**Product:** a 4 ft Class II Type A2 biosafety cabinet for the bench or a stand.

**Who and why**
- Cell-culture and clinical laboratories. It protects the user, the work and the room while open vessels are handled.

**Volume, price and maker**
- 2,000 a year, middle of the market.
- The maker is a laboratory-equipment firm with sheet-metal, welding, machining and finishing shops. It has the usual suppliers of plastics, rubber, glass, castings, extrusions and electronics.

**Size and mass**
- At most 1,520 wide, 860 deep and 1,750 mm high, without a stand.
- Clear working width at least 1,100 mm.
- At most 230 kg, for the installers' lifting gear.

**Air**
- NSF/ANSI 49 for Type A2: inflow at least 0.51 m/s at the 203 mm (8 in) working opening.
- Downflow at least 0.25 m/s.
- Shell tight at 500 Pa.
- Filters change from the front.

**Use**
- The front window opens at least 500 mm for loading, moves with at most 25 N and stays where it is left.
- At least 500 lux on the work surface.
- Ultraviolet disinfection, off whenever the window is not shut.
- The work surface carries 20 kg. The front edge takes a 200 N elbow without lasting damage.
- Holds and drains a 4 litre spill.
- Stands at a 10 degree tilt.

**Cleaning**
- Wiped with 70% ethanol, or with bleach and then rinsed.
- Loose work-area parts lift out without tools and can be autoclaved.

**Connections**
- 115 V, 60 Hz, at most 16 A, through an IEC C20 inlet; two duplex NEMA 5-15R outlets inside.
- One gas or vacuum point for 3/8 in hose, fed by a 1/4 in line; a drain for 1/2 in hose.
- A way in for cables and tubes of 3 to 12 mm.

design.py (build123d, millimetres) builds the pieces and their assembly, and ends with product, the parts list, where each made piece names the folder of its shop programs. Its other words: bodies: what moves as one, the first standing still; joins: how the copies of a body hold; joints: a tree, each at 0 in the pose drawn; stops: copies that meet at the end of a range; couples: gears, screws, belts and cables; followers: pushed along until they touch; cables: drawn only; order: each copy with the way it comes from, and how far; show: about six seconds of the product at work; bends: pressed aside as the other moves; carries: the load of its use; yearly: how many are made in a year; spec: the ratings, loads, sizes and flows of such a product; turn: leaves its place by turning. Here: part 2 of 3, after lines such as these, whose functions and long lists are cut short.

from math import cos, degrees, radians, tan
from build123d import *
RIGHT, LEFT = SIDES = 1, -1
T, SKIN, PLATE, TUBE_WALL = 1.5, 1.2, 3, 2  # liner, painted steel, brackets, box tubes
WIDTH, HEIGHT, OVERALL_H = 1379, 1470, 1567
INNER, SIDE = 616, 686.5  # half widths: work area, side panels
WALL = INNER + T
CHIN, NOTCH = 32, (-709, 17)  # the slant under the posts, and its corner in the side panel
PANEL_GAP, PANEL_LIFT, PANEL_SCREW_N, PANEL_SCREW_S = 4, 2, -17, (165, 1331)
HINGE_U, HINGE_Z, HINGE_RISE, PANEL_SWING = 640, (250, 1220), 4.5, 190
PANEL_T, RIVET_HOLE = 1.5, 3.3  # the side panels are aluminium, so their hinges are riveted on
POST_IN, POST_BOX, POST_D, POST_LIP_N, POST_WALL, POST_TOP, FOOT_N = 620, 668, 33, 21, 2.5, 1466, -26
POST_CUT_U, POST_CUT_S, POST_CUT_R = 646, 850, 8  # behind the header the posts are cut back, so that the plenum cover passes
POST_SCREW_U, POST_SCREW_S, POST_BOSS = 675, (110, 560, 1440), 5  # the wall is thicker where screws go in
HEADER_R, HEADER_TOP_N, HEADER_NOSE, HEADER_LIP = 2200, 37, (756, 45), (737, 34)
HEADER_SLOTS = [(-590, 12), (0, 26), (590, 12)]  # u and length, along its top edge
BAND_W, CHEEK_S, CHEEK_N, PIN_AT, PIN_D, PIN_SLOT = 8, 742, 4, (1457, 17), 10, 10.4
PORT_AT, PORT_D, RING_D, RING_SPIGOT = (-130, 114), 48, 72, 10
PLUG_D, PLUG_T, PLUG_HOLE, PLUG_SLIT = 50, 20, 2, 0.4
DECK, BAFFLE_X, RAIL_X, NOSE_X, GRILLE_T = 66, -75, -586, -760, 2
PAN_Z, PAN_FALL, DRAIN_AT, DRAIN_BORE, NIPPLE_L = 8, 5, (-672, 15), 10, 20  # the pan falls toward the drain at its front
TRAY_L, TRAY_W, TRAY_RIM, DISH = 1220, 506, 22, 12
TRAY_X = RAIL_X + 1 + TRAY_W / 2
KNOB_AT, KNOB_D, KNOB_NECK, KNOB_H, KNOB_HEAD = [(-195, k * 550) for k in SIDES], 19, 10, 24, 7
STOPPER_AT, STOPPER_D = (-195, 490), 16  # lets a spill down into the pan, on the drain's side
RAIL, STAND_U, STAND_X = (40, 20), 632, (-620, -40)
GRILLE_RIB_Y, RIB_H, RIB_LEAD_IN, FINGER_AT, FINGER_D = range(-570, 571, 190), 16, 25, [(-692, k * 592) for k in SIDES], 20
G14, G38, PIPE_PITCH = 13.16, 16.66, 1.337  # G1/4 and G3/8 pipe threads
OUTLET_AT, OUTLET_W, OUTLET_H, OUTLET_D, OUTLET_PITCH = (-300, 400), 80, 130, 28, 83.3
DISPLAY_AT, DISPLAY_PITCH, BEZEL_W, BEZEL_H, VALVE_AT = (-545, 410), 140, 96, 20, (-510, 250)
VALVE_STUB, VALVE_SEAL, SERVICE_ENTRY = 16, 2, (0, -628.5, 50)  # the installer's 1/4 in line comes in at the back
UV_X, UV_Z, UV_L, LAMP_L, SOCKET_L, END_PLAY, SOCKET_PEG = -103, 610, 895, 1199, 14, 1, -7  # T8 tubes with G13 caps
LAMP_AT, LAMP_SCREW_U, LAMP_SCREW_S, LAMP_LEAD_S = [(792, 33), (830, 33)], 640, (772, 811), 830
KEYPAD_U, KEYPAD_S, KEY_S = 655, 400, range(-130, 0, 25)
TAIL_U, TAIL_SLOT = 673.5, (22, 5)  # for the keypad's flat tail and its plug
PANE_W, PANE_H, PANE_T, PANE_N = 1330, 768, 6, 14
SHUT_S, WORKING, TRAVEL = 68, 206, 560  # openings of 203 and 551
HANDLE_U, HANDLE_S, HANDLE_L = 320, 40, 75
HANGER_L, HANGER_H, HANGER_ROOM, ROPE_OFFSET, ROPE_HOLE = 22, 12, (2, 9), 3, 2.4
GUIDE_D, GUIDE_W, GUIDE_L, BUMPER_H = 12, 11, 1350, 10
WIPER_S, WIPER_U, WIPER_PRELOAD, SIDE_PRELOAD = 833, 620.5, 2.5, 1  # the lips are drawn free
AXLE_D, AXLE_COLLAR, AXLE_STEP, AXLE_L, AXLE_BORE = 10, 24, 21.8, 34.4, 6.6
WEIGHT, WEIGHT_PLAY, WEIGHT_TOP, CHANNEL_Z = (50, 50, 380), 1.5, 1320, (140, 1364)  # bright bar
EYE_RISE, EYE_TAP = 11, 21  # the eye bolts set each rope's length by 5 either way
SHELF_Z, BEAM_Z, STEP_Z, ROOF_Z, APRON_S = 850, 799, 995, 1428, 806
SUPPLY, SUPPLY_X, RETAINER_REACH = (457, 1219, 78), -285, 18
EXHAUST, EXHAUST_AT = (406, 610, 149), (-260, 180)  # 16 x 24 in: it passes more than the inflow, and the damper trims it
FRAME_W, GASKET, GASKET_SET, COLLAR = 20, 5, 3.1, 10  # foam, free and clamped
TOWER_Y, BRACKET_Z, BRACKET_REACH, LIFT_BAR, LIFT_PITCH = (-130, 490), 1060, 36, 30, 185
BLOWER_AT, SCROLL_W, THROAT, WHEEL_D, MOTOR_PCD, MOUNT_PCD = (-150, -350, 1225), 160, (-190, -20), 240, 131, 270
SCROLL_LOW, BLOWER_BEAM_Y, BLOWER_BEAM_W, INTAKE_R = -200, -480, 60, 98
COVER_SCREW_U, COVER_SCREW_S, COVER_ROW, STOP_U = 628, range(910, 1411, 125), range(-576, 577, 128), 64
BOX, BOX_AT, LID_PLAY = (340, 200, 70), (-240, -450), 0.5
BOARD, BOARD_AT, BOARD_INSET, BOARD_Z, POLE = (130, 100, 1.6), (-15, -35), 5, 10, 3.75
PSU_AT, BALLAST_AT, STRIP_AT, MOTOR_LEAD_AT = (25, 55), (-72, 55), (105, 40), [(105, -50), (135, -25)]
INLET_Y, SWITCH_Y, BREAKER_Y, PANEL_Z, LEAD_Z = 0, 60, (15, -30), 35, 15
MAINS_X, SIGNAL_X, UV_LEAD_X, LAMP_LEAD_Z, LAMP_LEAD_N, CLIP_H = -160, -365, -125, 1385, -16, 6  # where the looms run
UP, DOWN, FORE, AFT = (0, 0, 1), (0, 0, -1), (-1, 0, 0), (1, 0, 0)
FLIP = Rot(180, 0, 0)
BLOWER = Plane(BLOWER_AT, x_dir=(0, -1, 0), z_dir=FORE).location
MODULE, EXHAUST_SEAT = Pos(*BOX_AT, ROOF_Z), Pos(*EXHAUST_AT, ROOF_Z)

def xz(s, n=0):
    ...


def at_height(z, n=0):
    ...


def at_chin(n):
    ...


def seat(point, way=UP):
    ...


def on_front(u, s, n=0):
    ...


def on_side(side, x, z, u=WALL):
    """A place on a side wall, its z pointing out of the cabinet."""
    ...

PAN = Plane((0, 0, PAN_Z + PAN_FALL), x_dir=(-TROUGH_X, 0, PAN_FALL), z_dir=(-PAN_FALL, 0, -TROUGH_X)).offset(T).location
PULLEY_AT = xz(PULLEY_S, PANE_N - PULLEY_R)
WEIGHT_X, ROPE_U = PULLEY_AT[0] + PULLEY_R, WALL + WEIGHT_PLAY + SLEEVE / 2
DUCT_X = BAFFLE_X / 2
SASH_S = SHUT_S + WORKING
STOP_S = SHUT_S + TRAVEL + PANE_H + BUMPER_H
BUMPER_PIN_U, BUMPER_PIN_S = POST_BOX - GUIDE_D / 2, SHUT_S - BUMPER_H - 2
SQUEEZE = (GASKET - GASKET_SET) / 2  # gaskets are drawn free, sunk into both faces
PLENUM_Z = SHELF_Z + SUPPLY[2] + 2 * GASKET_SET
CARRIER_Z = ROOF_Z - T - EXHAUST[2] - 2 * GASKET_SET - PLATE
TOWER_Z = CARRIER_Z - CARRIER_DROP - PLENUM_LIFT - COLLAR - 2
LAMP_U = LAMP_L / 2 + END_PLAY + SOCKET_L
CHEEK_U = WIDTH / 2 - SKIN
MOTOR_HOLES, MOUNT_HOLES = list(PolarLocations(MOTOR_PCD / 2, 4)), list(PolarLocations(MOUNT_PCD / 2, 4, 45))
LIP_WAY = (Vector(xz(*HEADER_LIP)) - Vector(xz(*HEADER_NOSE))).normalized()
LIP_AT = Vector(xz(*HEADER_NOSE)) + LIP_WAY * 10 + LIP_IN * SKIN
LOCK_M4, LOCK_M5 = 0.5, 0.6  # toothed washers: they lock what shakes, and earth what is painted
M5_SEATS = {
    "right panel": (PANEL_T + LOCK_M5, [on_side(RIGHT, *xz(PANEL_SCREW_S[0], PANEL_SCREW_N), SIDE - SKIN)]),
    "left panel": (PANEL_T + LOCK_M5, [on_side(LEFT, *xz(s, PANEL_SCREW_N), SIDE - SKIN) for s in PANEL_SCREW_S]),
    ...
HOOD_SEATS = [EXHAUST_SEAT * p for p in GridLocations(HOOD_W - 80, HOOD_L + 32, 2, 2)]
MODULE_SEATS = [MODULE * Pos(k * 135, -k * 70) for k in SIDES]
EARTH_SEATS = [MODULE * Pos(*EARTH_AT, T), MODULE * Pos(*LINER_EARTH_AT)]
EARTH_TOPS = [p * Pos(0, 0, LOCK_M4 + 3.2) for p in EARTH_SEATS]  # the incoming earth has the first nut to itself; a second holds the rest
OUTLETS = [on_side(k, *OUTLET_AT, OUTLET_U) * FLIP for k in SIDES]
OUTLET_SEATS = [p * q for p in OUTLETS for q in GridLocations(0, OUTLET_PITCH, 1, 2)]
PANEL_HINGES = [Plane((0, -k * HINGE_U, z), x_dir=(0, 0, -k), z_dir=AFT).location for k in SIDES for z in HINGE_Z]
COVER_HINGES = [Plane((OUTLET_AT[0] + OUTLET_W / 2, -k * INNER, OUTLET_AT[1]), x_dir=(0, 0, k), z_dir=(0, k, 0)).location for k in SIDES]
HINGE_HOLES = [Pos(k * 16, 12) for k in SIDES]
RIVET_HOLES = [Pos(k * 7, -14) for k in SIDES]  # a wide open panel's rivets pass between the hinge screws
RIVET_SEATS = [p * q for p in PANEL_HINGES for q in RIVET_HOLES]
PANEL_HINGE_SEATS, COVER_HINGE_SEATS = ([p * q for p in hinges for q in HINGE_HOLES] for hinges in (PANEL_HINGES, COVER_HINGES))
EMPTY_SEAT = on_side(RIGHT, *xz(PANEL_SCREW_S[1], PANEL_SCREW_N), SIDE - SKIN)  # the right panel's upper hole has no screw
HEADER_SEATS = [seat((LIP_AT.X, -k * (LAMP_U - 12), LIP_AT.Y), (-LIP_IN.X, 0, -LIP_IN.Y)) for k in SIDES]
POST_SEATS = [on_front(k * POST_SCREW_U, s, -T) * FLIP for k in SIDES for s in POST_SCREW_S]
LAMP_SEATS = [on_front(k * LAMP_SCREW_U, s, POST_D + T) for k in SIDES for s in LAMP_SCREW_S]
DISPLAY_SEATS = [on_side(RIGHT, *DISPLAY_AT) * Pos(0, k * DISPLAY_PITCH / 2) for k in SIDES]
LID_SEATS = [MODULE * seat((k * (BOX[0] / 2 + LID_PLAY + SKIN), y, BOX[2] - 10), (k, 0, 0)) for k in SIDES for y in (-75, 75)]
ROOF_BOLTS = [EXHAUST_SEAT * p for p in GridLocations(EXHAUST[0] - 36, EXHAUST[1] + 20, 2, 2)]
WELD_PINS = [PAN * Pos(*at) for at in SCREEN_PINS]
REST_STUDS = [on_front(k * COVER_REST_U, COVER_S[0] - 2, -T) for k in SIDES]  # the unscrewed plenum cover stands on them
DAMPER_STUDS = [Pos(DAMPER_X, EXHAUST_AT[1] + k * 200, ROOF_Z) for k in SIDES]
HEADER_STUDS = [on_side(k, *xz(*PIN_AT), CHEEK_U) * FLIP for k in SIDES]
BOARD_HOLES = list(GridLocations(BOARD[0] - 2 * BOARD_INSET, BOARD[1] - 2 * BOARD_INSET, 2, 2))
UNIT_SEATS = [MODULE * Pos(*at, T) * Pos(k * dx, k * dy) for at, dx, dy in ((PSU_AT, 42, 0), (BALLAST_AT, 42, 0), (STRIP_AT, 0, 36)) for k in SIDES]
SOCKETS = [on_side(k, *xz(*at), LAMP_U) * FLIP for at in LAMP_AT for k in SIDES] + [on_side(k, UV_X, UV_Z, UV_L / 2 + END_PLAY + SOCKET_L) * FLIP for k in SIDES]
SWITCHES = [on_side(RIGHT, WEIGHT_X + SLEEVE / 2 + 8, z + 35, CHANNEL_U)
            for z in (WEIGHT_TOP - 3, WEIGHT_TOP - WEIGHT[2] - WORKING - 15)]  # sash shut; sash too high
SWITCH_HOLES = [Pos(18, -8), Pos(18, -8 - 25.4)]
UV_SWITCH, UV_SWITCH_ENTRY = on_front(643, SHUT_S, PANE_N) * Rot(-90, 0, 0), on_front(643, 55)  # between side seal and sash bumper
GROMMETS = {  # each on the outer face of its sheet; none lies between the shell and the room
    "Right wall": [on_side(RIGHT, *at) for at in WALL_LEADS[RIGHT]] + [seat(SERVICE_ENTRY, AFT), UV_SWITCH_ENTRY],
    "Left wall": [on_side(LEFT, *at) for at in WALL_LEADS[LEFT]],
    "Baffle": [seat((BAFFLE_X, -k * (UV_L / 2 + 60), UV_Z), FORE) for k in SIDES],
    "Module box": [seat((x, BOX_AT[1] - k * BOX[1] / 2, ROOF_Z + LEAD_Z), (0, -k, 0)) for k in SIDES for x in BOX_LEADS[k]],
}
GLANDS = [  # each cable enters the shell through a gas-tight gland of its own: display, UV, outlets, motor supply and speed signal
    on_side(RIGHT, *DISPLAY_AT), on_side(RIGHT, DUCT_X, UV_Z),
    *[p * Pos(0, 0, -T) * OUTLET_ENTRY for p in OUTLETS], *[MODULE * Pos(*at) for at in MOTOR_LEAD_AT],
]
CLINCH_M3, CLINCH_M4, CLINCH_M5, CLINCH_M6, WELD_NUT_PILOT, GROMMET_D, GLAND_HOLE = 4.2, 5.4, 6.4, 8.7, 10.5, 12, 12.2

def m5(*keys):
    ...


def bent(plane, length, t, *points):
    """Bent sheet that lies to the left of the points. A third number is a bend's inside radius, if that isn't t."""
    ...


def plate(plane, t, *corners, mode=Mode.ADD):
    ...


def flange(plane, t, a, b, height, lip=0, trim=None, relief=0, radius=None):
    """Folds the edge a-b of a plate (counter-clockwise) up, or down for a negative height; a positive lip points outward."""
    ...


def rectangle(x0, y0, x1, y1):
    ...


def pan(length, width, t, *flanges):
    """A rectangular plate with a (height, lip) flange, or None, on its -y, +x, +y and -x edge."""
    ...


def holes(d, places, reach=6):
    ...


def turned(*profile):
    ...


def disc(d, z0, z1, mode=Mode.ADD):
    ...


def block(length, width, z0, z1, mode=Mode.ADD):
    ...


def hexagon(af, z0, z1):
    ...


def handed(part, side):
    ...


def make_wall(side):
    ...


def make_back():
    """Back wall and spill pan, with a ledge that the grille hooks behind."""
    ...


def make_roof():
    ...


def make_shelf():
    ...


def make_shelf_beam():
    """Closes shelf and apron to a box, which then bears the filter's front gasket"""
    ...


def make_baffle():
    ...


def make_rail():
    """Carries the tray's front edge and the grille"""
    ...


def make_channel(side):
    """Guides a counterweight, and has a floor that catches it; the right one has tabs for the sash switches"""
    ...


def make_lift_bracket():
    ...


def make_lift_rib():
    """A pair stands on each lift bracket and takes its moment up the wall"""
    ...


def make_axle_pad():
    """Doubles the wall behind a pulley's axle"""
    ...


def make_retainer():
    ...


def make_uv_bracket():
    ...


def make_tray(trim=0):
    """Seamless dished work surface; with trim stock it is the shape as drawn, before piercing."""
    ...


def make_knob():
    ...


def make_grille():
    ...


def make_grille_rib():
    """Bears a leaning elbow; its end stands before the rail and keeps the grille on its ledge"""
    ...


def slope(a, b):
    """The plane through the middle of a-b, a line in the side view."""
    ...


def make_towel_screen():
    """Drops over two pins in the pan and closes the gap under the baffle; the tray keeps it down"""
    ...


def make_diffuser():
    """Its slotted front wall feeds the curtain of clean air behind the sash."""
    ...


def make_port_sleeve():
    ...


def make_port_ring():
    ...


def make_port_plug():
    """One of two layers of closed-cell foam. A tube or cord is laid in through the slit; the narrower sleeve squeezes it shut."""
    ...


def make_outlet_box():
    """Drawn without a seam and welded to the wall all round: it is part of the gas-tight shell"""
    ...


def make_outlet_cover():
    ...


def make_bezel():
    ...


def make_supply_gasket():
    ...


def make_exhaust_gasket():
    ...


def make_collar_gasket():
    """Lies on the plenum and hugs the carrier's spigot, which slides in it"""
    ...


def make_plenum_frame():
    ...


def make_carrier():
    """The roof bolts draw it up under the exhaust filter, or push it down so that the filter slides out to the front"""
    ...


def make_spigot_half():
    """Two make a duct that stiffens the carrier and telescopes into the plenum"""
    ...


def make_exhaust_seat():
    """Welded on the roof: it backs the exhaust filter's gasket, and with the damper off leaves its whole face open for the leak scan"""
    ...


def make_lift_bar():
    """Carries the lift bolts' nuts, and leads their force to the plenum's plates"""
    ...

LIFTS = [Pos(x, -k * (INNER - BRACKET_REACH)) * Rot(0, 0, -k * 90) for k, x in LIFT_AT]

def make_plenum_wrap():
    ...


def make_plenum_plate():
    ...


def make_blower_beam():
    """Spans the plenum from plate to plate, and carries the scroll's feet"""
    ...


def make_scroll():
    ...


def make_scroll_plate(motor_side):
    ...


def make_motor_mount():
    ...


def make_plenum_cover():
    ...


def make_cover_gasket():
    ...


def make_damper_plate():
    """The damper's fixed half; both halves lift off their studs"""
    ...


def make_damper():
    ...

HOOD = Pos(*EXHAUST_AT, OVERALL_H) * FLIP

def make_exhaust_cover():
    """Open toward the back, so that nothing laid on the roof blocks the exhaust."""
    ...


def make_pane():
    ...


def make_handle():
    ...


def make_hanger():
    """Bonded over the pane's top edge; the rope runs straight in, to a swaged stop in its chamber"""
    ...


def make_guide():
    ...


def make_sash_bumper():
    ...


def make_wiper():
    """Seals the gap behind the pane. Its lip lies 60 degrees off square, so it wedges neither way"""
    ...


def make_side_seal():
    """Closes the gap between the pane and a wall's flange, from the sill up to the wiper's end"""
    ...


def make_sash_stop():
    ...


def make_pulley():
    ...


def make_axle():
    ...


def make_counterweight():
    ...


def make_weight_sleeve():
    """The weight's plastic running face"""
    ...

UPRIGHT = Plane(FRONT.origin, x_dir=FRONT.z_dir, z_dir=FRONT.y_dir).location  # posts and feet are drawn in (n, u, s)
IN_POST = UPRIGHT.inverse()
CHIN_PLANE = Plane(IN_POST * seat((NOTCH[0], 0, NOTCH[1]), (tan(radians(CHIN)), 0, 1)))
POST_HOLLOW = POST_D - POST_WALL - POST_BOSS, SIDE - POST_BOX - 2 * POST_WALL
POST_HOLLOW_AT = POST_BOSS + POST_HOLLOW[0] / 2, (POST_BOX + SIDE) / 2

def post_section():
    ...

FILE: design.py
def make_post(side):
    with BuildPart() as post:
        with BuildSketch():
            add(post_section())
        extrude(amount=1500)
        split(bisect_by=CHIN_PLANE)
        split(bisect_by=Plane(IN_POST * Pos(0, 0, POST_TOP)), keep=Keep.BOTTOM)
        with BuildSketch(Plane.XZ.offset(-SIDE)), Locations((PIN_AT[1], PIN_AT[0] + 30 - PIN_D / 2)):
            SlotOverall(60, PIN_SLOT, rotation=90)  # takes the header's pin
        extrude(amount=POST_WALL, mode=Mode.SUBTRACT)
        holes(3.3, [IN_POST * p for p in POST_SEATS + LAMP_SEATS], 8)
        holes(4.1, [IN_POST * on_front(BUMPER_PIN_U, BUMPER_PIN_S, PANE_N)], 10)
        holes(5, [IN_POST * on_front(POST_SCREW_U, LAMP_LEAD_S, POST_D / 2)], POST_D)
        with BuildSketch(Plane.YZ):
            with Locations((POST_CUT_U, POST_CUT_S)):
                RectangleRounded(40, 700, POST_CUT_R, align=(Align.MAX, Align.MIN))
            if side == RIGHT:
                with Locations((TAIL_U, KEYPAD_S)):
                    SlotOverall(*TAIL_SLOT, rotation=90)
        extrude(amount=POST_D, mode=Mode.SUBTRACT)
    return handed(post.part, side)


def make_foot(side):
    """A hollow cap, bonded into the post's end by a ribbed spigot."""
    nose, heel = at_chin(POST_D), at_chin(FOOT_N)
    with BuildPart() as foot:
        with BuildSketch(IN_POST * Plane.XZ.offset(POST_IN).location) as outline:
            Polygon(nose, (nose[0] - 1, nose[1] - 7), (heel[0] - 17, 16), (heel[0] - 14, 3), (heel[0] - 3.5, 3), heel, align=None)
            fillet(outline.vertices().sort_by(Axis.Y)[2], 12)
        extrude(amount=SIDE - POST_IN)
        draft(foot.faces().filter_by(Axis.Y), Plane.XY.offset(48), -1)
        solid = foot.part
        offset(amount=-POST_WALL, openings=foot.faces().sort_by(Axis((0, 0, 0), CHIN_PLANE.z_dir))[-1], kind=Kind.INTERSECTION)
        fillet([edge for edge in foot.edges() if solid.shell().distance_to(edge @ 0.5) > 1], 0.8)
        with BuildPart() as spigot:
            with BuildSketch(Plane.XY.offset(20)), Locations(POST_HOLLOW_AT):
                Rectangle(POST_HOLLOW[0] + 0.3, 2)
                with GridLocations(14, 0, 2, 1):
                    Rectangle(2, POST_HOLLOW[1] + 0.3)
            extrude(amount=36, taper=0.6)
            add((spigot.part - solid).solids().sort_by(Axis.Z)[0], mode=Mode.SUBTRACT)
    return handed(foot.part, side)


def make_side_panel(side):
    face = Plane.XZ.offset(SIDE - SKIN)
    top, low = at_height(HEIGHT, -PANEL_GAP), (NOTCH[0], PANEL_LIFT)
    with BuildPart() as panel:
        plate(face, PANEL_T, (0, PANEL_LIFT), (0, HEIGHT), top, at_chin(-PANEL_GAP), NOTCH, low)
        flange(face, PANEL_T, (0, PANEL_LIFT), (0, HEIGHT), HINGE_U + 3 + SKIN - SIDE)
        flange(face, PANEL_T, (0, HEIGHT), top, WALL + SKIN - SIDE, trim=(3.2, 35))
        flange(face, PANEL_T, low, (0, PANEL_LIFT), -14, trim=(30, 3.2))
        holes(RIVET_HOLE, RIVET_SEATS)
        holes(6.5, m5("right panel") + [EMPTY_SEAT])
        if side == RIGHT:
            holes(PORT_D, [on_side(RIGHT, *PORT_AT, SIDE)])
    return handed(panel.part, side)


HEADER_TOP = at_height(HEIGHT, HEADER_TOP_N)
HEADER_ARC = RadiusArc(xz(*HEADER_NOSE), HEADER_TOP, HEADER_R)


def header_line():
    """The header's outer face: top flange, rolled front between two short flats, and lip."""
    ends = [Axis(HEADER_ARC @ k, HEADER_ARC % k) for k in (0, 1)]
    crown = ends[0].intersect(ends[1])
    return [at_height(HEIGHT, CHEEK_N), HEADER_TOP, (crown.X, crown.Y, HEADER_R - 100), xz(*HEADER_NOSE), xz(*HEADER_LIP)]


def header_skin():
    with BuildPart() as skin:
        bent(Plane.XZ.offset(-WIDTH / 2), WIDTH, SKIN, *header_line())
    return skin.part


def make_header():
    top, crown = (Vector(p[:2]) for p in header_line()[1:3])
    with BuildPart() as header:
        add(header_skin())
        holes(5, HEADER_SEATS)
        with BuildSketch(slope(HEADER_TOP, tuple(top + (crown - top).normalized() * 17))):
            for u, length in HEADER_SLOTS:
                with Locations((0, u)):
                    SlotOverall(length, 4, rotation=90)
        extrude(amount=T, both=True, mode=Mode.SUBTRACT)
    return header.part


def make_header_cheek():
    back, top, crown, nose, _ = header_line()
    with BuildPart() as cheek:
        plate(Plane.XZ, SKIN, back, top, crown[:2], nose, xz(HEADER_NOSE[0] + 2, HEADER_NOSE[1] - BAND_W), xz(CHEEK_S, POST_D), xz(CHEEK_S, CHEEK_N))
        add(header_skin(), mode=Mode.SUBTRACT)
        holes(5, [on_side(RIGHT, *xz(*PIN_AT), 0)])
    return cheek.solids().sort_by(SortBy.VOLUME)[-1]


def make_header_band():
    """The skin's turned edge, welded on because no brake folds along a curve"""
    _, top, crown, nose, _ = header_line()
    with BuildPart() as band:
        bent(Plane.XZ, SKIN, BAND_W, top, (*crown[:2], crown[2] + SKIN - BAND_W), nose)
        split(bisect_by=Plane.XY.offset(HEIGHT - 3 * SKIN), keep=Keep.BOTTOM)
        split(bisect_by=Plane.XY.offset(nose[1] + SKIN))
        add(header_skin(), mode=Mode.SUBTRACT)
    return band.part


def make_lamp_bracket(side):
    """Carries two lamp sockets and the nut for a header screw"""
    face = Plane.XZ.offset(LAMP_U)
    a, b = (tuple(LIP_AT + LIP_WAY * k)[:2] for k in (-8, 8))
    back, top = PANE_N + 7, LAMP_AT[1][0] + 10
    with BuildPart() as bracket:
        plate(face, T, a, b, xz(745, back), xz(top, back), xz(top, 50))
        for s in LAMP_SCREW_S:
            root = xz(s - 10, POST_D), xz(s + 10, POST_D)
            plate(face, T, xz(s - 10), xz(s + 10), *reversed(root), mode=Mode.SUBTRACT)
            flange(face, T, *root, LAMP_SCREW_U + 10 - LAMP_U, trim=(2, 2))
        flange(face, T, tuple(LIP_AT - LIP_WAY * 16)[:2], tuple(LIP_AT + LIP_WAY * 16)[:2], -20, trim=(9, 9))
        holes(4.5, SOCKETS[:4] + LAMP_SEATS, 3)
        holes(3.2, [p * Pos(SOCKET_PEG) for p in SOCKETS[:4]], 3)
        holes(CLINCH_M4, HEADER_SEATS)
    return handed(bracket.part, side)


# Roof module
INLET = MODULE * Plane((BOX[0] / 2, INLET_Y, PANEL_Z), x_dir=(0, 1, 0), z_dir=AFT).location
RESET = MODULE * Plane((-BOX[0] / 2, SWITCH_Y, PANEL_Z), x_dir=UP, z_dir=FORE).location
BREAKERS = [MODULE * Plane((T - BOX[0] / 2, y, PANEL_Z), x_dir=UP, z_dir=FORE).location for y in BREAKER_Y]
STANDOFFS = [MODULE * Pos(*BOARD_AT) * p for p in BOARD_HOLES]


def make_module_box():
    with BuildPart() as box:
        pan(*BOX[:2], T, *[(BOX[2],)] * 4)
        for d, places in ((6, MODULE_SEATS), (CLINCH_M4, LID_SEATS), (CLINCH_M3, STANDOFFS), (3, UNIT_SEATS), (4, EARTH_SEATS[:1]),
                          (GROMMET_D, GROMMETS["Module box"]), (24, GLANDS[4:] + EARTH_SEATS[1:]), (10.3, BREAKERS)):
            holes(d, [MODULE.inverse() * p for p in places])
        for place, size in ((INLET, (32.5, 25)), (RESET, (19.2, 12.9))):
            with Locations(MODULE.inverse() * place):
                Box(*size, 4 * T, mode=Mode.SUBTRACT)
    return box.part


LID = MODULE * Pos(0, 0, BOX[2] + 2 * SKIN) * FLIP


def make_module_lid():
    with BuildPart() as lid:
        pan(*[size + 2 * (LID_PLAY + SKIN) for size in BOX[:2]], SKIN, *[(20,)] * 4)
        holes(4.8, [LID.inverse() * p for p in LID_SEATS])
    return lid.part


def make_board():
    with BuildPart() as board:
        block(*BOARD[:2], 0, BOARD[2])
        holes(3.2, BOARD_HOLES)
    return board.part


# Bought parts
def make_screw(d, length, head_d, head_h):
    with BuildPart() as screw:
        disc(head_d, 0, head_h)
        fillet(screw.edges().sort_by(Axis.Z)[-1], head_h * 0.6)
        disc(d, -length, 0)
        with PolarLocations(0, 2, angular_range=180):
            block(d * 0.9, d * 0.2, head_h * 0.4, head_h, Mode.SUBTRACT)
    return screw.part


def make_bolt(d, length, af, head_h):
    with BuildPart() as bolt:
        hexagon(af, 0, head_h)
        disc(d, -length, 0)
    return bolt.part


def make_nut(d, af, height, pilot=0):
    with BuildPart() as nut:
        hexagon(af, 0, height)
        if pilot:
            disc(pilot, -0.9, 0)
        Hole(d / 2)
    return nut.part


def make_dome_nut():
    with BuildPart() as nut:
        disc(9.5, 0, 12)
        fillet(nut.edges().sort_by(Axis.Z)[-1], 4.5)
        hexagon(10, 0, 4.8)
        disc(6, 0, 7.2, Mode.SUBTRACT)
    return nut.part


def make_round(bore, *steps):
    """Studs, washers, clinch nuts, grommets: steps of (diameter, from, to)."""
    with BuildPart() as part:
        for step in steps:
            disc(*step)
        if bore:
            Hole(bore / 2)
    return part.part


def make_eye_bolt():
    with BuildPart() as eye:
        disc(6, -25, 0)
        disc(17, 0, 5)
        with Locations((0, 0, 15)):
            Torus(10, 2.5, rotation=(90, 0, 0))
    return eye.part


def make_filter(size):
    with BuildPart() as hepa:
        block(*size[:2], 0, size[2])
        for z in (0, size[2] - 6):
            block(size[0] - 2 * FRAME_W, size[1] - 2 * FRAME_W, z, z + 6, Mode.SUBTRACT)
    return hepa.part


def make_motor():
    with BuildPart() as motor:
        disc(143, 0, 130)
        disc(12.8, 0, 40, Mode.SUBTRACT)
        holes(5, PolarLocations(MOTOR_PCD / 2, 4), 12)
    return motor.part


def make_motor_shaft():
    with BuildPart() as shaft:
        disc(12.7, -36, 40)
        with Locations((7.5, 0)):
            block(4, 12, -36, -8, Mode.SUBTRACT)  # flat for the set screw
    return shaft.part


def make_wheel():
    with BuildPart() as wheel:
        disc(32, -10, 12)
        disc(WHEEL_D, 10, 12)
        turned(*rectangle(WHEEL_D / 2 - 18, 134, WHEEL_D / 2, 136))
        with PolarLocations(WHEEL_D / 2 - 9, 32), Locations(Rot(0, 0, 35)):
            block(18, 1, 12, 134)
        Hole(12.75 / 2)
        holes(6, [seat((11, 0, 0), AFT)])
    return wheel.part


def make_inlet_ring():
    with BuildPart() as ring:
        turned((INTAKE_R, 10), (INTAKE_R, -1), (INTAKE_R + 24, -1), (INTAKE_R + 24, 0), (INTAKE_R + 1, 0), (INTAKE_R + 1, 10))
        for z, radius in ((-1, 10), (0, 9)):
            fillet(ring.edges().filter_by(GeomType.CIRCLE).filter_by_position(Axis.Z, z - 0.1, z + 0.1).sort_by(SortBy.RADIUS)[0], radius)
    return ring.part


def make_gland():
    with BuildPart() as gland:
        turned((0, -8), (6, -8), (6, 5.5), (8.35, 5.5), (8.35, 16), (6, 22), (0, 22))
        hexagon(15, 0, 3.5)
        Hole(3.25)
    return gland.part


def make_hinge_leaf(fixed, riveted=False):
    """Butt hinge of 50 x 44; the fixed leaf carries the pin."""
    way, knuckles = (1, [(-17.5, 15), (17.5, 15)]) if fixed else (-1, [(0, 19.8)])
    with BuildPart() as leaf:
        with Locations((0, way * 13.5)):
            block(50, 17, 0, T)
        for x, length in knuckles:
            with Locations((x, way * 2.5)):
                block(length, 5, 0, T)
            with Locations(seat((x, 0, HINGE_RISE), AFT)):
                Cylinder(4, length)
        with Locations(seat((0, 0, HINGE_RISE), AFT)):
            Cylinder(2 if fixed else 2.05, 50, mode=Mode.ADD if fixed else Mode.SUBTRACT)
        if fixed:
            holes(4.5, HINGE_HOLES)
        if riveted:
            holes(RIVET_HOLE, RIVET_HOLES)
    return leaf.part


STEM = Plane((0, 0, 20), x_dir=(0, 1, 0), z_dir=FORE).location
DRAIN_STEM = Rot(0, 0, 90) * Pos(0, 0, 2) * STEM * Rot(0, 0, 180)


def valve_body(af, length, bore, tip, stem):
    root, ball = bore / 2 + 1.2, bore + 7
    hexagon(af, 0, length)
    turned((0, length), (root, length), *[(r, z) for z in range(length + 6, tip, 6) for r in (root, root + 0.8)], (root, tip), (0, tip))
    holes(bore, [Pos()], tip)
    holes(ball, [stem], ball / 2)
    holes(9, [stem * Pos(0, 0, 7)], 7)


def make_valve():
    """Ball valve, G1/4 male to a barb for 3/8 in hose."""
    with BuildPart() as valve:
        disc(G14, -VALVE_STUB, 0)
        valve_body(22, 40, 7, 70, STEM)
    return valve.part


def make_drain_valve():
    """Ball valve, G3/8 female to a barb for 1/2 in hose."""
    with BuildPart() as valve:
        valve_body(24, 37, DRAIN_BORE, 55, DRAIN_STEM)
        disc(G38, 0, NIPPLE_L / 2, Mode.SUBTRACT)
    return valve.part


def make_valve_lever(bore):
    with BuildPart() as lever:
        Cylinder((bore + 6.95) / 2, bore + 7)
        disc(8.95, 0, 20)
        with BuildSketch(Plane.XY.offset(15)), Locations((22, 0)):
            SlotOverall(50, 7)
        extrude(amount=10)
        holes(bore, [seat((0, 0, 0), AFT)], 10)
    return lever.part


def make_elbow():
    with BuildPart() as elbow:
        hexagon(22, 0, 30)
        with Locations(seat((0, 0, 20), (0, -1, 0))):
            disc(12, 0, 28)
            hexagon(14, 17, 28)
            disc(6.4, 0, 28, Mode.SUBTRACT)
        disc(G14, 0, 12, Mode.SUBTRACT)
        disc(7, 0, 24, Mode.SUBTRACT)
    return elbow.part


def make_tube(length):
    with BuildPart() as tube:
        Cylinder(13, length)
        with GridLocations(0, 12.7, 1, 2):
            Cylinder(1.2, length + 14)
    return tube.part


def make_socket():
    with BuildPart() as socket:
        disc(26, 0, SOCKET_L)
        with Locations((SOCKET_PEG, 0)):
            disc(3, -T, 0)  # keeps it from turning with the tube
        disc(4, 0, SOCKET_L, Mode.SUBTRACT)
        disc(15.1, SOCKET_L - 7.5, SOCKET_L, Mode.SUBTRACT)
        with Locations((-10, 0)):
            block(10, 3, SOCKET_L - 7.5, SOCKET_L, Mode.SUBTRACT)
    return socket.part


def make_outlet():
    """NEMA 5-15R duplex."""
    with BuildPart() as outlet:
        block(43, 70, 0, OUTLET_D)
        block(20, 104, 0, OUTLET_D)  # the strap on its spacers
        block(70, 114, OUTLET_D - 4, OUTLET_D)
        with Locations((0, 0, OUTLET_D)), GridLocations(0, OUTLET_PITCH, 1, 2):
            CounterBoreHole(2.25, 4.5, 3)
        with GridLocations(0, 39, 1, 2):
            with GridLocations(0, 12.7, 1, 2):
                block(8, 2, 10, OUTLET_D, Mode.SUBTRACT)
            with Locations((11.9, 0)):
                disc(5, 10, OUTLET_D, Mode.SUBTRACT)
    return outlet.part


def make_switch():
    with BuildPart() as switch:
        plate(Plane.XY, -17.5, (-3, 4), (-3, -3), (6, -3), (6, -45), (30, -45), (30, 4))
        block(10, 10, -12, -5.5, Mode.SUBTRACT)
        disc(2, -17.5, 0)
        holes(4.2, SWITCH_HOLES, 18)
    return switch.part


def make_switch_lever():
    with BuildPart() as lever:
        bent(Plane.XY.offset(-11.9), 6.3, 0.8, (-1, 0), (-1, -12), (-12.5, -35, 3), (-4, -50))
        disc(4.5, -11.9, -5.6)
        Hole(1.05)
    return lever.part


def make_uv_switch():
    """Bonded to the right post's inner face; the shut pane presses its plunger"""
    with BuildPart() as switch:
        plate(Plane.XY.offset(-18), 15, *rectangle(-10, PANE_N + POST_BOSS - POST_D, 10, 6))
        disc(5.1, -15, -3, Mode.SUBTRACT)
    return switch.part


def make_keypad():
    with BuildPart() as keypad:
        with BuildSketch():
            RectangleRounded(52, 380, 6)
        extrude(amount=1.5)
        with Locations([(0, s) for s in KEY_S]):
            block(22.2, 14.2, 0.5, 1.5, Mode.SUBTRACT)
    return keypad.part


def make_unit(*blocks, bores=()):
    """Small bought units: blocks of (length, width, from, to), with M3 mounting holes."""
    with BuildPart() as unit:
        for size in blocks:
            block(*size)
        if bores:
            holes(3.4, bores)
    return unit.part


def make_inlet():
    """IEC 60320 C20."""
    with BuildPart() as inlet:
        block(36, 29, 0, 3)
        block(32.3, 24.8, -24, 0)
        block(33.5, 6, -4, -T)
        block(29.5, 21.5, -17, 3, Mode.SUBTRACT)
        for x, y, tip in ((-6.5, -4, -2), (6.5, -4, -2), (0, 4, 1)):
            with Locations((x, y)):
                block(5, 2, -32, tip)
    return inlet.part


def make_breaker():
    with BuildPart() as breaker:
        block(28, 14, -32, 0)
        disc(10, 0, 9)
        disc(6, 0, 14)
    return breaker.part


def make_clip():
    with BuildPart() as clip:
        block(10, 16, 0, 1.5)
        with Locations(seat((0, 0, CLIP_H), (0, 1, 0))):
            Cylinder(5, 6)
            Cylinder(3.5, 6, mode=Mode.SUBTRACT)
    return clip.part


TRAY = Pos(TRAY_X, 0, DECK)
KNOB_SEATS = [TRAY * Pos(*at, -DISH) for at in KNOB_AT]
KNOBS = [p * Pos(0, 0, 1) for p in KNOB_SEATS]  # on sealing washers
MOTOR = BLOWER * Pos(0, 0, SCROLL_W + T + PLATE)
WHEEL = MOTOR * Pos(0, 0, -22) * FLIP
VALVE = on_side(RIGHT, *VALVE_AT, INNER - VALVE_SEAL) * FLIP
DRAIN = on_side(LEFT, *DRAIN_AT, WALL + NIPPLE_L / 2)  # behind the left panel, so that it serves on a bench as on a stand
PORT = on_side(RIGHT, *PORT_AT, INNER)
DISPLAY = on_side(RIGHT, *DISPLAY_AT, INNER) * FLIP
AXLES = [on_side(k, *PULLEY_AT) for k in SIDES]
WEIGHTS = [Pos(WEIGHT_X, -k * ROPE_U, WEIGHT_TOP - WORKING) for k in SIDES]
HANGERS = [on_front(k * (ROPE_U - ROPE_OFFSET), SASH_S + PANE_H, PANE_N) * Rot(0, 90 - k * 90, 0) for k in SIDES]
ROPE_STOPS = [p * seat((ROPE_OFFSET, HANGER_ROOM[1], 0), (0, 1, 0)) for p in HANGERS]
GUIDES = [on_front(k * POST_BOX, SHUT_S, PANE_N) * Rot(0, 90 - k * 90, 0) for k in SIDES]
KEYS = [on_front(KEYPAD_U, KEYPAD_S + s, POST_D + 1) for s in KEY_S]
M5_SCREWS = [p * Pos(0, 0, grip) for grip, places in M5_SEATS.values() for p in places]
M5_LOCKS = [p * Pos(0, 0, M5_SEATS[key][0] - LOCK_M5) for key in ("right panel", "left panel", "scroll", "mount", "scroll foot") for p in m5(key)]
MOTOR_SEATS = [MOTOR * Pos(0, 0, -PLATE) * p * FLIP for p in MOTOR_HOLES]
LAMP_CLIPS, MAINS_CLIP_Z = [xz(s, LAMP_LEAD_N) for s in (1280, 900)], (1410, 1000, 635)
CLIPS = {
    "Right wall": [on_side(RIGHT, x, z) for x, heights in ((MAINS_X, MAINS_CLIP_Z), (SIGNAL_X, (1410, 900, 300)), (DISPLAY_AT[0], (170,))) for z in heights]
                  + [on_side(RIGHT, *at) for at in LAMP_CLIPS] + [on_side(RIGHT, UV_LEAD_X, z) for z in MAINS_CLIP_Z],
    "Left wall": [on_side(LEFT, DUCT_X, z) for z in (1410, 900, 460)] + [on_side(LEFT, *at) for at in LAMP_CLIPS]
                 + [on_side(LEFT, SIGNAL_X, LAMP_LEAD_Z) * Rot(0, 0, 90)],
    "Roof": [Pos(DUCT_X, y, ROOF_Z) for y in (-280, 110, 500)],
}
UNDER = Pos(0, 0, -T) * FLIP  # from a sheet's face to its other side

if __name__ == "__main__":
    screw_m5, screw_m4, screw_m3 = make_screw(5, 8, 9.5, 3.7), make_screw(4, 6, 8, 3.1), make_screw(3, 6, 5.6, 2.4)
    long_screw, outlet_screw, switch_screw = make_screw(5, 12, 9.5, 3.7), make_screw(4, 30, 8, 3.1), make_screw(4, 25, 8, 3.1)
    tapping_screw, bezel_screw = make_screw(4.2, 9.5, 8, 3.5), make_screw(4.2, 13, 8, 3.5)
    roof_bolt, nut_m6, nut_m4, jam_nut = make_round(0, (6, -185, 0)), make_nut(6, 10, 5.2), make_nut(4, 7, 3.2), make_nut(8, 13, 4)
    roof_nut, seal_washer, bumper_pin = make_nut(6, 10, 7), make_round(6.2, (12, 0, 1.5)), make_round(0, (4, 0, 30))
    lock_m4, lock_m5 = make_round(4.3, (8, 0, LOCK_M4)), make_round(5.3, (10, 0, LOCK_M5))
    stop_pad, clip, dome_nut = make_round(0, (12, -BUMPER_H, 0)), make_clip(), make_dome_nut()
    potted_unit = make_unit((72, 40, 0, 28), (94, 40, 0, 2), bores=GridLocations(84, 0, 2, 1))
    lift_bolt, axle_bolt, weld_pin = make_bolt(8, 50, 13, 5.3), make_bolt(6, 50, 10, 4), make_round(0, (6, 0, 8), (7.5, 0, 1))
    gland, gland_nut, lead_bush, rope_stop = make_gland(), make_nut(12, 15, 3), make_round(3.4, (5, -6, POST_D)), make_round(2, (5, -6, 0))
    seal_m4, seal_m5 = make_round(4.2, (9, 0, 1)), make_round(5, (KNOB_NECK, 0, 1))
    grille_rib, port_plug, spigot_half, side_seal, sleeve = make_grille_rib(), make_port_plug(), make_spigot_half(), make_side_seal(), make_weight_sleeve()
    lock_nut, weld_nut, nut_m5, breaker_nut = make_nut(8, 13, 6.8), make_nut(8, 14, 6.5, WELD_NUT_PILOT), make_nut(5, 8, 4.7), make_nut(10, 14, 3)
    stud_m3, nut_m3, clinch_m4 = make_round(0, (3, 0, 8)), make_nut(3, 5.5, 2.4), make_round(4, (CLINCH_M4, -0.9, 0), (7.9, 0, 2))
    clinch_m5, clinch_m6 = make_round(5, (CLINCH_M5, -0.9, 0), (8.7, 0, 2)), make_round(6, (CLINCH_M6, -0.9, 0), (11, 0, 4))
    stud, thumb_nut, header_pin = make_round(0, (5, 0, 10)), make_round(5, (10, 0, 6.5), (20, 6.5, 11.5)), make_round(5, (PIN_D, 0, 8))
    washer, standoff, pad = make_round(6.4, (12, 0, 1.6)), make_round(3, (CLINCH_M3, 0, BOARD_Z)), make_round(0, (10, -3, 0))
    grommet = make_round(8, (15, -T - 1.5, -T), (GROMMET_D, -T, 0), (15, 0, 1.5))
    fixed_leaf, moving_leaf = make_hinge_leaf(True), make_hinge_leaf(False)
    riveted_leaf, hinge_rivet = make_hinge_leaf(False, True), make_round(0, (6.5, 0, 1), (RIVET_HOLE, -5, 0))  # drawn before its tail is set
    switch, switch_lever = make_switch(), make_switch_lever()
    lamp, socket, outlet, breaker, key = make_tube(LAMP_L), make_socket(), make_outlet(), make_breaker(), make_unit((22, 14, 0, 1.5))
    lift_bracket, lift_rib, lift_bar, axle_pad = make_lift_bracket(), make_lift_rib(), make_lift_bar(), make_axle_pad()
    retainer, uv_bracket, knob = make_retainer(), make_uv_bracket(), make_knob()

    outlet_box, outlet_cover, plenum_plate = make_outlet_box(), make_outlet_cover(), make_plenum_plate()
    supply_gasket, exhaust_gasket, cheek, band = make_supply_gasket(), make_exhaust_gasket(), make_header_cheek(), make_header_band()
    handle, hanger, guide, sash_bumper = make_handle(), make_hanger(), make_guide(), make_sash_bumper()
    pulley, axle, counterweight, eye_bolt = make_pulley(), make_axle(), make_counterweight(), make_eye_bolt()
    assembly = Compound(children=[
        Location() * make_wall(RIGHT),  # Right wall-1
        Location() * make_wall(LEFT),  # Left wall-1
        Location() * make_back(),  # Back and pan-1
        Location() * make_roof(),  # Roof-1
        Location() * make_shelf(),  # Filter shelf-1
        Location() * make_shelf_beam(),  # Shelf beam-1
        EXHAUST_SEAT * make_exhaust_seat(),  # Exhaust seat-1
        Location() * make_baffle(),  # Baffle-1
        Pos(RAIL_X, 0, DECK - T - RAIL[1] / 2) * Rot(0, 0, 90) * make_rail(),  # Tray rail-1
        Location() * make_channel(RIGHT),  # Right channel-1
        Location() * make_channel(LEFT),  # Left channel-1
        *[Pos(0, 0, BRACKET_Z) * p * lift_bracket for p in LIFTS],  # Lift bracket
        *[p * Pos(0, k * 13, BRACKET_Z + PLATE) * lift_rib for p in LIFTS for k in SIDES],  # Lift rib
        *[Pos(0, y) * axle_pad for y in (PLATE - INNER, INNER)],  # Axle pad
        *[p * retainer for p in m5("retainer")],  # Retainer
        *[p * FLIP * uv_bracket for p in SOCKETS[4:]],  # UV bracket
        TRAY * make_tray(),  # Tray-1
        *[p * knob for p in KNOBS],  # Tray knob
        TRAY * Pos(*STOPPER_AT, -DISH) * make_round(0, (STOPPER_D, -5, 0), (22, 0, 2.5), (12, 2.5, 10)),  # Tray stopper-1
        Location() * make_grille(),  # Grille-1
        *[Pos(0, y, DECK - T) * grille_rib for y in GRILLE_RIB_Y],  # Grille rib
        PAN * make_towel_screen(),  # Towel screen-1
        Location() * make_diffuser(),  # Air diffuser-1
        PORT * Pos(0, 0, T) * make_port_sleeve(),  # Port sleeve-1
        PORT * FLIP * make_port_ring(),  # Port ring-1
        *[PORT * Pos(0, 0, RING_SPIGOT + z) * port_plug for z in (0, PLUG_T)],  # Port plug
        *[p * Pos(0, 0, -T) * outlet_box for p in OUTLETS],  # Outlet box
        *[on_side(k, *OUTLET_AT, INNER) * outlet_cover for k in SIDES],  # Outlet cover
        DISPLAY * make_bezel(),  # Bezel-1
        *[Pos(SUPPLY_X, 0, z - SQUEEZE) * supply_gasket for z in (SHELF_Z, PLENUM_Z - GASKET_SET)],  # Supply gasket
        *[Pos(*EXHAUST_AT, z - SQUEEZE) * exhaust_gasket for z in (CARRIER_Z + PLATE, ROOF_Z - T - GASKET_SET)],  # Exhaust gasket
        Pos(*EXHAUST_AT, TOWER_Z) * make_collar_gasket(),  # Collar gasket-1
        Pos(*EXHAUST_AT, CARRIER_Z) * make_carrier(),  # Carrier-1
        *[Pos(*EXHAUST_AT, CARRIER_Z) * Rot(0, 0, a) * spigot_half for a in (0, 180)],  # Spigot half
        *[Pos(SUPPLY_X, -k * (INNER - BRACKET_REACH), STEP_Z + LIFT_BAR / 2) * lift_bar for k in SIDES],  # Lift bar
        Pos(SUPPLY_X, 0, PLENUM_Z) * make_plenum_frame(),  # Plenum frame-1
        Location() * make_plenum_wrap(),  # Plenum wrap-1
        *[Pos(SUPPLY_X + k * (SUPPLY[0] - T) / 2 - T / 2) * plenum_plate for k in SIDES],  # Plenum plate
        Location() * make_blower_beam(),  # Blower beam-1
        BLOWER * make_scroll(),  # Scroll-1
        BLOWER * make_scroll_plate(False),  # Scroll rear plate-1
        BLOWER * make_scroll_plate(True),  # Scroll front plate-1
        MOTOR * Pos(0, 0, -PLATE) * make_motor_mount(),  # Motor mount-1
        Location() * make_plenum_cover(),  # Plenum cover-1
        Location() * make_cover_gasket(),  # Cover gasket-1
        Pos(0, 0, PLATE) * make_damper_plate(),  # Damper plate-1
        Pos(0, 0, PLATE + T) * make_damper(),  # Damper-1
        HOOD * make_exhaust_cover(),  # Exhaust cover-1
        on_front(0, SASH_S, PANE_N - PANE_T / 2) * make_pane(),  # Pane-1
        *[on_front(k * HANDLE_U, SASH_S + HANDLE_S, PANE_N + PANE_T / 2) * handle for k in SIDES],  # Sash handle
        *[p * hanger for p in HANGERS],  # Hanger
        *[p * guide for p in GUIDES],  # Sash guide
        *[p * sash_bumper for p in GUIDES],  # Sash bumper
        on_front(0, WIPER_S) * make_wiper(),  # Wiper-1
        *[on_front(k * WIPER_U, (WIPER_S + SHUT_S - BUMPER_H) / 2) * Rot(0, 0, 90 - k * 90) * side_seal for k in SIDES],  # Side seal
        Location() * make_sash_stop(),  # Sash stop-1
        *[on_side(k, *PULLEY_AT, ROPE_U) * pulley for k in SIDES],  # Pulley
        *[p * axle for p in AXLES],  # Axle
        *[p * counterweight for p in WEIGHTS],  # Counterweight
        *[p * sleeve for p in WEIGHTS],  # Weight sleeve
        UPRIGHT * make_post(RIGHT),  # Right post-1
        UPRIGHT * make_post(LEFT),  # Left post-1
        UPRIGHT * make_foot(RIGHT),  # Right foot-1
        UPRIGHT * make_foot(LEFT),  # Left foot-1
        Location() * make_side_panel(RIGHT),  # Right panel-1
        Location() * make_side_panel(LEFT),  # Left panel-1
        Location() * make_header(),  # Header-1
        *[Pos(0, y) * cheek for y in (SKIN - CHEEK_U, CHEEK_U)],  # Header cheek
        *[Pos(0, y) * band for y in (-CHEEK_U, CHEEK_U + SKIN)],  # Header band
        Location() * make_lamp_bracket(RIGHT),  # Right lamp bracket-1
        Location() * make_lamp_bracket(LEFT),  # Left lamp bracket-1
        MODULE * make_module_box(),  # Module box-1
        LID * make_module_lid(),  # Module lid-1
        MODULE * Pos(*BOARD_AT, BOARD_Z) * make_board(),  # Control board-1
        Pos(SUPPLY_X, 0, SHELF_Z + GASKET_SET) * make_filter(SUPPLY),  # Supply filter-1
        Pos(*EXHAUST_AT, CARRIER_Z + PLATE + GASKET_SET) * make_filter(EXHAUST),  # Exhaust filter-1
        MOTOR * make_motor(),  # Motor-1
        MOTOR * make_motor_shaft(),  # Motor shaft-1
        WHEEL * make_wheel(),  # Blower wheel-1
        WHEEL * seat((15.5, 0, 0), AFT) * make_round(0, (6, -10, 0)),  # Set screw-1
        BLOWER * Pos(0, 0, -T) * make_inlet_ring(),  # Inlet ring-1
        VALVE * make_valve(),  # Valve-1
        VALVE * STEM * make_valve_lever(7),  # Valve lever-1
        VALVE * make_round(G14, (20.6, -VALVE_SEAL, 0)),  # Valve seal-1
        on_side(LEFT, *DRAIN_AT) * make_round(DRAIN_BORE, (G38, 0, NIPPLE_L)),  # Drain nipple-1
        DRAIN * make_drain_valve(),  # Drain valve-1
        DRAIN * DRAIN_STEM * make_valve_lever(DRAIN_BORE),  # Drain lever-1
        on_side(RIGHT, *VALVE_AT) * make_round(15, (44, 0, 3)),  # Valve washer-1
        on_side(RIGHT, *VALVE_AT, WALL + 3) * make_elbow(),  # Elbow-1
        *[p * fixed_leaf for p in PANEL_HINGES],  # Panel hinge
        *[p * riveted_leaf for p in PANEL_HINGES],  # Panel hinge leaf
        *[p * Pos(0, 0, T) * hinge_rivet for p in RIVET_SEATS],  # Hinge rivet
        *[p * fixed_leaf for p in COVER_HINGES],  # Damped hinge
        *[p * moving_leaf for p in COVER_HINGES],  # Damped hinge leaf
        *[on_side(RIGHT, *xz(*at), 0) * lamp for at in LAMP_AT],  # Lamp
        on_side(RIGHT, UV_X, UV_Z, 0) * make_tube(UV_L),  # UV lamp-1
        *[p * socket for p in SOCKETS],  # Lamp holder
        *[p * outlet for p in OUTLETS],  # Outlet
        *[p * switch for p in SWITCHES],  # Sash switch
        *[p * switch_lever for p in SWITCHES],  # Switch lever
        UV_SWITCH * make_uv_switch(),  # UV switch-1
        UV_SWITCH * make_round(0, (5, -12, 2)),  # UV plunger-1
        on_front(KEYPAD_U, KEYPAD_S, POST_D) * make_keypad(),  # Keypad-1
        *[p * key for p in KEYS],  # Key
        DISPLAY * make_unit((72, 116, BEZEL_H - 11, BEZEL_H - 2.5)),  # Display-1
        INLET * make_inlet(),  # Mains inlet-1
        RESET * make_unit((19, 12.7, -11, 0), (21, 15, 0, 2), (16.6, 10, 2, 4), (20, 5, -4, -T), (7.8, 4.8, -17, 0)),  # Reset switch-1
        BREAKERS[0] * breaker,  # Breaker-1
        BREAKERS[1] * breaker,  # Outlet breaker-1
        *[p * Pos(0, 0, T) * breaker_nut for p in BREAKERS],  # Breaker nut
        MODULE * Pos(*PSU_AT, T) * potted_unit,  # Power supply-1
        MODULE * Pos(*BALLAST_AT, T) * potted_unit,  # Ballast-1
        MODULE * Pos(*STRIP_AT, T) * make_unit((22, 60, 0, 16), (22, 82, 0, 2), bores=GridLocations(0, 72, 1, 2)),  # Terminal block-1
        *[p * grommet for places in GROMMETS.values() for p in places],  # Grommet
        *[p * clip for places in CLIPS.values() for p in places],  # Cable clip
        *[p * gland for p in GLANDS],  # Cable gland
        *[p * UNDER * gland_nut for p in GLANDS],  # Gland nut
        *[on_front(k * POST_SCREW_U, LAMP_LEAD_S) * lead_bush for k in SIDES],  # Lead bush
        *[p * weld_pin for p in WELD_PINS],  # Weld pin
        *[p * make_round(0, (4, 0, 8)) for p in REST_STUDS],  # Rest stud
        *[p * rope_stop for p in ROPE_STOPS],  # Rope stop
        *[p * Pos(0, 0, EYE_RISE) * eye_bolt for p in WEIGHTS],  # Eye bolt
        *[p * nut_m6 for p in WEIGHTS],  # Eye nut
        *[on_front(k * BUMPER_PIN_U, BUMPER_PIN_S) * bumper_pin for k in SIDES],  # Bumper pin
        *[on_front(k * STOP_U, STOP_S, PANE_N) * Rot(-90, 0, 0) * stop_pad for k in SIDES],  # Stop pad
        *[p * Pos(-28, 40, OUTLET_D) * FLIP * pad for p in OUTLETS],  # Cover pad
        *[p * screw_m5 for p in M5_SCREWS[:-2]],  # Screw M5
        *[p * long_screw for p in M5_SCREWS[-2:]],  # Stop screw
        *[p * lock_m5 for p in M5_LOCKS + MOTOR_SEATS],  # Lock washer
        *[p * UNDER * clinch_m5 for p in m5(*M5_SEATS) + [EMPTY_SEAT]],  # Clinch nut M5
        *[p * UNDER * long_screw for p in KNOB_SEATS],  # Knob screw
        *[p * seal_m5 for p in KNOB_SEATS],  # Knob washer
        *[p * Pos(0, 0, LOCK_M5) * long_screw for p in MOTOR_SEATS],  # Motor screw
        *[p * Pos(0, 0, OUTLET_D - 3) * outlet_screw for p in OUTLET_SEATS],  # Outlet screw
        *[p * UNDER * clinch_m4 for p in OUTLET_SEATS],  # Outlet nut
        *[p * Pos(0, 0, T) * screw_m4 for p in COVER_HINGE_SEATS],  # Cover hinge screw
        *[p * UNDER * clinch_m4 for p in COVER_HINGE_SEATS],  # Cover hinge nut
        *[p * Pos(0, 0, T) * screw_m4 for p in PANEL_HINGE_SEATS],  # Panel hinge screw
        *[p * UNDER * clinch_m4 for p in PANEL_HINGE_SEATS],  # Panel hinge nut
        *[p * Pos(0, 0, SKIN + LOCK_M4) * screw_m4 for p in HEADER_SEATS],  # Header screw
        *[p * UNDER * clinch_m4 for p in HEADER_SEATS],  # Header nut
        *[p * UNDER * screw_m4 for p in SOCKETS],  # Holder screw
        *[p * q * Pos(0, 0, T) * switch_screw for p in SWITCHES for q in SWITCH_HOLES],  # Switch screw
        *[p * q * Pos(0, 0, -17.5) * FLIP * nut_m4 for p in SWITCHES for q in SWITCH_HOLES],  # Switch nut
        *[p * tapping_screw for p in POST_SEATS],  # Post screw
        *[p * tapping_screw for p in LAMP_SEATS],  # Bracket screw
        *[p * Pos(0, 0, 1) * bezel_screw for p in DISPLAY_SEATS],  # Bezel screw
        *[p * seal_m4 for p in DISPLAY_SEATS],  # Bezel washer
        *[p * Pos(0, 0, LOCK_M4) * screw_m4 for p in LID_SEATS],  # Lid screw
        *[p * Pos(0, 0, -SKIN - LID_PLAY) * UNDER * clinch_m4 for p in LID_SEATS],  # Lid nut
        *[p * standoff for p in STANDOFFS],  # Standoff
        *[p * Pos(0, 0, BOARD_Z + BOARD[2]) * screw_m3 for p in STANDOFFS],  # Board screw
        *[p * Pos(0, 0, -T) * stud_m3 for p in UNIT_SEATS],  # Stud M3
        *[p * Pos(0, 0, 2) * nut_m3 for p in UNIT_SEATS],  # Nut M3
        *[p * Pos(0, 0, -T) * make_round(0, (4, 0, 15)) for p in EARTH_SEATS],  # Earth stud
        *[p * lock_m4 for p in EARTH_SEATS + LID_SEATS + [q * Pos(0, 0, SKIN) for q in HEADER_SEATS] + EARTH_TOPS],  # Toothed washer
        *[p * Pos(0, 0, LOCK_M4) * nut_m4 for p in EARTH_SEATS + EARTH_TOPS],  # Earth nut
        *[Pos(0, 0, BRACKET_Z + PLATE + 0.3) * p * lift_bolt for p in LIFTS],  # Lift bolt
        *[Pos(0, 0, BRACKET_Z) * p * FLIP * lock_nut for p in LIFTS],  # Lock nut
        *[Pos(0, 0, BRACKET_Z - 6.8) * p * FLIP * jam_nut for p in LIFTS],  # Jam nut
        *[Pos(0, 0, STEP_Z + LIFT_BAR) * p * weld_nut for p in LIFTS],  # Weld nut
        *[p * Pos(0, 0, PLATE + 8) * roof_bolt for p in ROOF_BOLTS],  # Roof bolt
        *[p * Pos(0, 0, PLATE + 1.5) * dome_nut for p in ROOF_BOLTS],  # Dome nut
        *[p * Pos(0, 0, PLATE) * seal_washer for p in ROOF_BOLTS],  # Bonded washer
        *[p * Pos(0, 0, -0.3) * UNDER * roof_nut for p in ROOF_BOLTS],  # Roof nut
        *[Pos(0, 0, CARRIER_Z - ROOF_Z) * p * FLIP * clinch_m6 for p in ROOF_BOLTS],  # Carrier nut
        *[p * Pos(0, 0, AXLE_L + 1.6) * axle_bolt for p in AXLES],  # Axle bolt
        *[p * Pos(0, 0, AXLE_L) * washer for p in AXLES],  # Axle washer
        *[p * Pos(0, 0, -PLATE) * UNDER * clinch_m6 for p in AXLES],  # Axle nut
        *[p * stud for p in HEADER_STUDS],  # Stud
        *[p * make_round(0, (5, 0, 12)) for p in DAMPER_STUDS],  # Damper stud
        *[p * Pos(0, 0, -T) * stud for p in HOOD_SEATS + MODULE_SEATS],  # Roof stud
        *[p * Pos(0, 0, t) * nut_m5 for t, places in ((SKIN, HOOD_SEATS), (T, MODULE_SEATS)) for p in places],  # Nut M5
        *[p * Pos(0, 0, PLATE + 2 * T) * thumb_nut for p in DAMPER_STUDS],  # Thumb nut
        *[p * Pos(0, 0, SKIN) * header_pin for p in HEADER_STUDS],  # Header pin
    ])


def many(name, last, first=1):
    return [f"{name}-{i}" for i in range(first, last + 1)]


def pair(name, i):
    return many(name, 2 * i, 2 * i - 1)


def way(place, sign=1):
    return tuple(place.z_axis.direction * sign)


def point(place, x=0, y=0, z=0):
    return tuple((place * Pos(x, y, z)).position)


def put(copies, direction, travel=30):
    return {"put": [copies] if isinstance(copies, str) else copies, "from": direction, "travel": travel}


def each(name, places, sign=1, travel=20, first=1):
    return [put(f"{name}-{i}", way(p, sign), travel) for i, p in enumerate(places, first)]


def group(first, steps, *path):
    """Built aside, starting with one copy, and then brought in along the path."""
    return [{"group": first, "steps": [{"put": [first]}, *steps]}, {"put": ["@" + first], "path": path}]


def inside(copies, *path):
    """Comes in through the front opening."""
    return {"put": [copies] if isinstance(copies, str) else copies, "path": [*path, OUT_FRONT]}


def twisted_in(copy, holder):
    return {**put(copy, FORE, 600), "turn": {"at": point(holder), "axis": (0, 1, 0), "angle": 90}}
